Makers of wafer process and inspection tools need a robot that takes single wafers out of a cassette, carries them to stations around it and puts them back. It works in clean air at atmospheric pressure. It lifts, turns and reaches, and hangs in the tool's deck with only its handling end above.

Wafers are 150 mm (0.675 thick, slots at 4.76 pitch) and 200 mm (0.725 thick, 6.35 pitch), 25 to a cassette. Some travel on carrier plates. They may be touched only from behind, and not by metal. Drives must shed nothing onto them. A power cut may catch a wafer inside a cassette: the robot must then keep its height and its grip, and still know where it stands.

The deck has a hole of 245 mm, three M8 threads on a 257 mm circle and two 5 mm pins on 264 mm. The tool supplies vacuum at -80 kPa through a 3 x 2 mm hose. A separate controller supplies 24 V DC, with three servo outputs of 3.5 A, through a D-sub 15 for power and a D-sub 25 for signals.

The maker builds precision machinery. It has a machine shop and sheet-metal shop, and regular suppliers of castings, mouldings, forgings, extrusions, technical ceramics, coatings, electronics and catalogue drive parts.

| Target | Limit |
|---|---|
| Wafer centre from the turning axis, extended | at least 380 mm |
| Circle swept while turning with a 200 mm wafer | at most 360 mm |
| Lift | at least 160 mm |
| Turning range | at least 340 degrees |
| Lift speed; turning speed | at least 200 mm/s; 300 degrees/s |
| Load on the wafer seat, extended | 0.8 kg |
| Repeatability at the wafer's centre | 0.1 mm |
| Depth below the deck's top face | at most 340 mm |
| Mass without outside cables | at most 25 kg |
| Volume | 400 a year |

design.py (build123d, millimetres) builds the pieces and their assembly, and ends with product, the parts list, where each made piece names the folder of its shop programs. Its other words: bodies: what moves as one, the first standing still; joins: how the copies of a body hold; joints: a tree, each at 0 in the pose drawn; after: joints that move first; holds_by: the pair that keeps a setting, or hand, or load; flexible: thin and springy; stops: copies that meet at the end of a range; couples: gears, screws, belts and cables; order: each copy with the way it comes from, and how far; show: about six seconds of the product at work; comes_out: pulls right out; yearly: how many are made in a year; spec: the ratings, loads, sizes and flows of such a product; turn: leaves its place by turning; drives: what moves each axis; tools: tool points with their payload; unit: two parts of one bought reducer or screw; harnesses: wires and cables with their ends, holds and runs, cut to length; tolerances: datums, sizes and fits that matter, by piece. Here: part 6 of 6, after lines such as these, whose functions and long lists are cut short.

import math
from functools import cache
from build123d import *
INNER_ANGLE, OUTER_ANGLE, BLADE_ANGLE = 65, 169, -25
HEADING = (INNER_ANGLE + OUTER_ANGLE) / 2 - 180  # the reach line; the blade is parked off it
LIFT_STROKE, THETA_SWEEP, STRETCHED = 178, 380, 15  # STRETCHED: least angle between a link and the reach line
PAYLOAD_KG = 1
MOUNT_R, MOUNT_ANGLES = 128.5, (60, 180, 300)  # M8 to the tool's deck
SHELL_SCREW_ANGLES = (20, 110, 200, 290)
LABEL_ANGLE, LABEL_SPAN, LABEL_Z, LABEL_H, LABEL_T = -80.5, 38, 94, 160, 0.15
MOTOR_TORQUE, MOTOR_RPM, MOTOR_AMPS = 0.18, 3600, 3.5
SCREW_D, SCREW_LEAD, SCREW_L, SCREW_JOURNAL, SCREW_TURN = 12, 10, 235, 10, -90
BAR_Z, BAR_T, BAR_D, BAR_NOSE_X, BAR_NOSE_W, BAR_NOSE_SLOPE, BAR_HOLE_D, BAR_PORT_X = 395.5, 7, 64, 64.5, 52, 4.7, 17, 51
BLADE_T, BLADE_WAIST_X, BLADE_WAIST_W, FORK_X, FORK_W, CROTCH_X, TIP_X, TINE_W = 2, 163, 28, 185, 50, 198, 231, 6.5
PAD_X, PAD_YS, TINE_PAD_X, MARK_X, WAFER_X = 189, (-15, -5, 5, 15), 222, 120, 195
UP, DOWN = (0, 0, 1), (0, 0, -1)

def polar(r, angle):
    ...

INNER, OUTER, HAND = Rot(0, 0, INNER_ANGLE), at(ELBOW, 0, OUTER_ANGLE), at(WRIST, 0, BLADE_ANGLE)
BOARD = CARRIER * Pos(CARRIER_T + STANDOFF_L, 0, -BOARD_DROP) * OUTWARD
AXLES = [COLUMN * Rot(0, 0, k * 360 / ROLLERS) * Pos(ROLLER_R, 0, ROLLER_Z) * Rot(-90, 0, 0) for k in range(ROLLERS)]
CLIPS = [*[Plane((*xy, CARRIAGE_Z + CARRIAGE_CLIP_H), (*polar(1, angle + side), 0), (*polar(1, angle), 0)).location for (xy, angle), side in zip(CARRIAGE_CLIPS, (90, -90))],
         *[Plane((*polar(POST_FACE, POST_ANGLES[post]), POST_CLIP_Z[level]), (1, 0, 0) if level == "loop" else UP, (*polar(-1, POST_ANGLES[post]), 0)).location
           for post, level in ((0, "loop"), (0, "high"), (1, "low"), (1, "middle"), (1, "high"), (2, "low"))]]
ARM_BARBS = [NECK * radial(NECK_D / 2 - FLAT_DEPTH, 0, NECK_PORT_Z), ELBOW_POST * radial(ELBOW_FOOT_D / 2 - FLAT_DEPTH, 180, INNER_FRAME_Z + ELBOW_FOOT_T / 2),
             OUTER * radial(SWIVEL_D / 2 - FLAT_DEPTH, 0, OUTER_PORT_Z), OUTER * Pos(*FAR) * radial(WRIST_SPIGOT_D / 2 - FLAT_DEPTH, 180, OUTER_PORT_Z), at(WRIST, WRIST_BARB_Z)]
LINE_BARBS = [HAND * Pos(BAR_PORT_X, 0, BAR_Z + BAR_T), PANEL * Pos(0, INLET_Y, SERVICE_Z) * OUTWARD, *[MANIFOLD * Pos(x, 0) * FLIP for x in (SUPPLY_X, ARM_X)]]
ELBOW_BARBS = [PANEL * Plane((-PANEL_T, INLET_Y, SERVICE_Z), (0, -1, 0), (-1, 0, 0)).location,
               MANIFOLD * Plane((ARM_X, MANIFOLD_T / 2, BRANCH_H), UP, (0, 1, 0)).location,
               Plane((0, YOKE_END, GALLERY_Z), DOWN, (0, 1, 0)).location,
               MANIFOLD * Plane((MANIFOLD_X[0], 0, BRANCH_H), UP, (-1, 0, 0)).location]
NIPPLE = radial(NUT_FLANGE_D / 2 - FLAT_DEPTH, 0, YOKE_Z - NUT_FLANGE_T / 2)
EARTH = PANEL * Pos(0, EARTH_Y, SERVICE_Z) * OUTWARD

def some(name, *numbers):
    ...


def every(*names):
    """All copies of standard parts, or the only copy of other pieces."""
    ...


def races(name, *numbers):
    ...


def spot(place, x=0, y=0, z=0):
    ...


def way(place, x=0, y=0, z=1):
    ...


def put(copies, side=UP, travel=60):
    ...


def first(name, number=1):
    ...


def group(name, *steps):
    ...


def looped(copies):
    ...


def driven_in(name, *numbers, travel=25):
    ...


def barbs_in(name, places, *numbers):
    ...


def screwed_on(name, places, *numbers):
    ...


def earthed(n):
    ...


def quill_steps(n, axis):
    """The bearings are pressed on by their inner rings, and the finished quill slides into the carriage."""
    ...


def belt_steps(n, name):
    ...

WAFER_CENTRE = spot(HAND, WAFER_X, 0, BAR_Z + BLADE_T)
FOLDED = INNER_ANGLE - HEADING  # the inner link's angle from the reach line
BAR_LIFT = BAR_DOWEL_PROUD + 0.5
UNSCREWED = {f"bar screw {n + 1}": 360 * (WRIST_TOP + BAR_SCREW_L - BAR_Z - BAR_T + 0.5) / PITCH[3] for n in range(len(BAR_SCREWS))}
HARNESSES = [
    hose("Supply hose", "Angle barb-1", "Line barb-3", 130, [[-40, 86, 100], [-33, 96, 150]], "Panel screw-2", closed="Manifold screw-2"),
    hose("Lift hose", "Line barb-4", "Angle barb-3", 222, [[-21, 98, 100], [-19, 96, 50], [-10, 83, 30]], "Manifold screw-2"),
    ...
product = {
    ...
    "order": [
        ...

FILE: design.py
        group("carriage", first("Carriage"), put("Yoke dowel", DOWN), put("Flag pin"), *screwed_on("Cable clip", CLIPS, 1, 2), *earthed(2),
              put(races("Theta bearing", 1)), put(every("Outer spacer", "Inner spacer")), put(races("Theta bearing", 2)),
              put("Column"), put(races("Reach bearing", 1), DOWN), put("Theta pulley", DOWN), put("Theta pulley screw", DOWN),
              *quill_steps(1, "theta"), *belt_steps(1, "Theta"), *quill_steps(2, "reach"),  # the reach quill would bar the theta belt's way
              group("reach shaft", first("Reach shaft"), put(races("Reach bearing", 2)), put(some("Port O-ring", 3)), put("Shaft neck"), put("Neck screw"), put("Neck dowel")),
              put("@reach shaft", UP, 300), put("Shoulder pulley"), put("Shoulder pulley screw"),
              put("Reach pulley", DOWN), *driven_in("Pulley set screw", 6, 7, travel=28), *belt_steps(2, "Reach"),
              group("yoke", first("Nut yoke"), put(some("Shaft seal", 2)), put("Lantern ring"),
                    group("gland", first("Gland ring"), put(some("Shaft seal", 1), DOWN), put("Gland O-ring", DOWN)), put("@gland"), put("Gland screw")),
              put("@yoke", DOWN), put("Yoke bolt"), *barbs_in("Angle barb", ELBOW_BARBS, 3),
              put(some("Home switch", 1), DOWN), put(some("Home switch", 2, 3), (0, 1, 0)),
              put(some("Switch screw", 1, 2), DOWN), put(some("Switch screw", 3, 4), (1, 0, 0)), put(some("Switch screw", 5, 6), (-1, 0, 0)),
              put(some("Ball bush", 1, 2), UP, 90), put(some("Bush lock washer", *range(1, 9))), put("Bush screw"), put("Bearing clamp", UP, 250), put("Bearing clamp screw"),
              group("lift screw", {"put": every("Ball screw", "Ball nut")}, put("End washer"), put("End washer screw")),
              put("@lift screw", DOWN, 260), put(some("Ball nut lock washer", 1, 2, 3, 4), DOWN), put("Ball nut bolt", DOWN), put("Grease nipple", way(NIPPLE), 10)),
        put("@carriage", UP, 330), put("Foot lock nut", DOWN), put("Foot retainer", DOWN), put("Retainer screw", DOWN), put(some("Buffer", 3, 4)),
        {"put": some("Pulley set screw", 1), "path": [[*polar(22, SCREW_TURN), 0], [0, 0, 10], [*polar(130, -45), 0]]},
        *[step for n, clips, earth in ((1, (3, 4), earthed(3)), (2, (5, 6, 7), []), (3, (8,), [])) for step in (
            group(f"post {n}", first("Post", n), put(some("Post dowel", n), DOWN), *screwed_on("Cable clip", CLIPS, *clips), *earth), put(f"@post {n}"))],
        put("Post screw", DOWN),
        group("valve", first("Vacuum manifold"), put(some("Port O-ring", 1, 2)), put("Vacuum valve"), put("Valve screw"),
              *barbs_in("Line barb", LINE_BARBS, 3, 4), *barbs_in("Angle barb", ELBOW_BARBS, 2, 4)),
        {"put": ["@valve"], "path": [[0, -15, 0], [0, 0, 180]]}, put("Manifold screw", (0, -1, 0), 25),
        *[group(f"roller {n}", first("Roller axle", n), put(some("Guide roller hub", n) + some("Guide roller wheel", n), way(place), 15)) for n, place in enumerate(AXLES, 1)],
        group("column guide", first("Roller ring"), *[put(f"@roller {n}") for n in (1, 2, 3)], put(races("Guide bearing", 1)), put("Roller keeper"), put("Keeper screw")),
        group("flange", first("Top flange"), put(races("Spline bearing", 3, 4), DOWN), put("@column guide", DOWN), put("Guide clamp washer", DOWN),
              put("Guide clamp screw", DOWN), put("Limit switch", DOWN), put("Limit switch screw", DOWN), put("Levelling screw")),
        group("sensors", first("Interface board"), put(some("Vacuum sensor", 1, 2), way(BOARD))),
        group("board", first("Board carrier"), put("Standoff", way(BOARD, z=-1)), put("@sensors", way(BOARD)), put("Board screw", way(BOARD)),
              put(some("Tie mount", 6), way(BOARD)), put("Tail screw", way(BOARD))),
        put("@flange", UP, 80), put("Flange screw"),
        put("@board", way(BOARD), 80), put("Carrier screw", DOWN, 20), put(some("Bearing plug", 1, 2)),
        group("display", first("Display board"), put(some("LED bar", 1, 2))), put("Display washer"), put("@display"), put("Display screw"), put("Window"), put("Window screw"),
        group("elbow", first("Elbow pulley"), put(races("Arm bearing", 1), DOWN), put("Elbow spacer"), put(races("Arm bearing", 2))),
        group("link frame", first("Inner link"), put(some("Link dowel", 1, 2), DOWN), put(some("Link dowel", 3, 4))),
        group("inner link", first("Elbow post"), put("Post O-ring", DOWN), *barbs_in("Arm barb", ARM_BARBS, 2), put("Inner link floor", DOWN), put("Elbow post screw"),
              put("Idler stud"), put(some("Stud screw", 1), DOWN), put(every("Inner idler hub", "Inner idler wheel")), put("@link frame", UP, 80), put("Floor screw", DOWN),
              put("Inner link hatch", DOWN), put("Hatch screw", DOWN)),
        *barbs_in("Arm barb", ARM_BARBS, 1), put("@inner link"), put("@elbow"), put("Preload nut"), looped(every("Inner belt")),
        group("link cover", first("Inner link cover"), put("Elbow stop pin")),
        put("@link cover"), put("Inner cover screw"), put("Link screw"), *driven_in("Inner tension screw", 1),  # the belt is tensioned at its working centres
        put(some("Swivel O-ring", 2)), put(some("Swivel O-ring", 1)),
        group("outer link", first("Outer link"), put("Wrist post", DOWN), put("Wrist post screw", DOWN), *barbs_in("Arm barb", ARM_BARBS, 4, 5),
              put(some("Idler stud", 2)), put(some("Stud screw", 2), DOWN), put(every("Outer idler hub", "Outer idler wheel"))),
        put("@outer link"), put("Elbow swivel"), put("Elbow screw"), *barbs_in("Arm barb", ARM_BARBS, 3),
        put("Post pulley"), put("Post pulley washer"), put("Post pulley screw"),
        group("wrist", first("Wrist pulley"), put(races("Arm bearing", 3), DOWN), put("Wrist spacer"), put(races("Arm bearing", 4))),
        put("@wrist"), put(some("Preload nut", 2)), looped(every("Outer belt")), *driven_in("Outer tension screw", 1), put("Outer link cover"), put("Outer cover screw"),
        group("blade", first("Wrist bar"), put("Wrist dowel"), put("Blade O-ring", DOWN), put("Blade", DOWN), put("Canal strip", DOWN),
              *[put(some(piece, *range(1, 7)), DOWN) for piece in ("Blade washer", "Blade screw")], *barbs_in("Line barb", LINE_BARBS, 1)),
        put("@blade"), put("Wrist bar screw"),
        put("Shell", DOWN, 320),
        *[put(some(piece, n), (*polar(1, a), 0), 20) for n, a in enumerate(SHELL_SCREW_ANGLES, 1) for piece in ("Shell washer", "Shell screw")],
        put("Warning label", (*polar(1, LABEL_ANGLE), 0)), *earthed(1),
        put(every("Signal plug", "Power plug"), way(EARTH)), put("Plug screw", way(EARTH)),
    ],
    "show": [
        {"move": UNSCREWED, "seconds": 0.2},
        {"move": {"blade setting.slide": BAR_LIFT}, "seconds": 0.1},
        {"move": {"blade setting.turn": HEADING - BLADE_ANGLE}, "seconds": 0.4},
        {"move": {"blade setting.slide": 0}, "seconds": 0.1},
        {"move": dict.fromkeys(UNSCREWED, 0), "seconds": 0.2},
        {"move": {"lift": 20}, "seconds": 0.3},
        {"move": {"reach": STRETCHED + 5 - FOLDED}, "seconds": 1},
        {"move": {"lift": 26}, "seconds": 0.3},
        {"move": {"reach": 15}, "seconds": 1},
        {"move": {"theta": -130, "lift": 170}, "seconds": 1.3},
        {"move": {"reach": STRETCHED + 5 - FOLDED}, "seconds": 1},
        {"move": {"lift": 164}, "seconds": 0.3},
        {"move": {"reach": 0}, "seconds": 0.9},
        {"move": {"theta": 0, "lift": 0}, "seconds": 1.2},
    ],
    # Supplies, servo drives and the stop circuit are in the controller, which stands apart.
    # D-sub 15: three servo outputs of 24 V 3.5 A and 24 V 0.3 A for the lift brake, by the three sets of motor leads.
    # D-sub 25: 24 V 0.15 A and all signals, by the signal wires to J1 of the interface board, which has a fuse of 0.5 A and makes 5 V 0.42 A.
    # J2, J3, J4: encoders (5 V 70 mA) and tachometers, by the encoder cables. J5: the display (5 V 0.14 A), by the display cable.
    # Each encoder's RS-485 pair is clamped on the board and ends in 120 ohms in encoder and controller; a missing answer or a wrong CRC stops the axis.
    # J6: three home switches (5 V 15 mA), by the home switch leads. J7: the valve (24 V 1 W), by the valve leads. Both vacuum sensors are on the board.
    # J8: the lift's upper limit switch (5 V 15 mA), by its own leads; the lift's home switch is also its lower limit.
    # Past either, the controller lets the lift only creep over the last 2 mm to the buffers.
    # The encoders keep all three positions without current, so no axis has to search: after a power cut reach draws back first, wherever theta stands.
    # Earth: lead, panel, base, motor brackets and posts meet metal to metal; serrated washers bite into the shell, and a wire bonds the carriage.
    # Static drains from the blade to the carriage through the arm's masked joint faces and the conductive grease of its bearings.
    # Vacuum, -80 kPa: inlet, valve, lift hose, seal in the yoke, reach shaft, inner link, elbow swivel, outer link, wrist hose, blade.
    "harnesses": HARNESSES,
    "spec": {"grams": 19000, "volts": 24, "watts": 150, "rpm": MOTOR_RPM, "wafer": 200, "range_c": [15, 35],
             "mates": [["Top flange-1", f"PCD {2 * MOUNT_R:g}"], ["Connector panel-1", "M5", spot(LINE_BARBS[1]), way(EARTH)],
                       ["Blade-1", "end effector 200"], ["Signal socket-1", "D-sub 25"], ["Power socket-1", "D-sub 15"]],
             "wetted": ["Blade-1"], "loads": [{"on": "Blade-1", "newtons": 9.8 * PAYLOAD_KG, "way": list(DOWN), "at": WAFER_CENTRE}],
             "flows": [{"of": "air", "bar": -0.8, "in": spot(HAND, PAD_X, PAD_YS[1], BAR_Z + BLADE_T - 0.6), "out": spot(LINE_BARBS[1], z=7), "bore": 0.7}]},
}
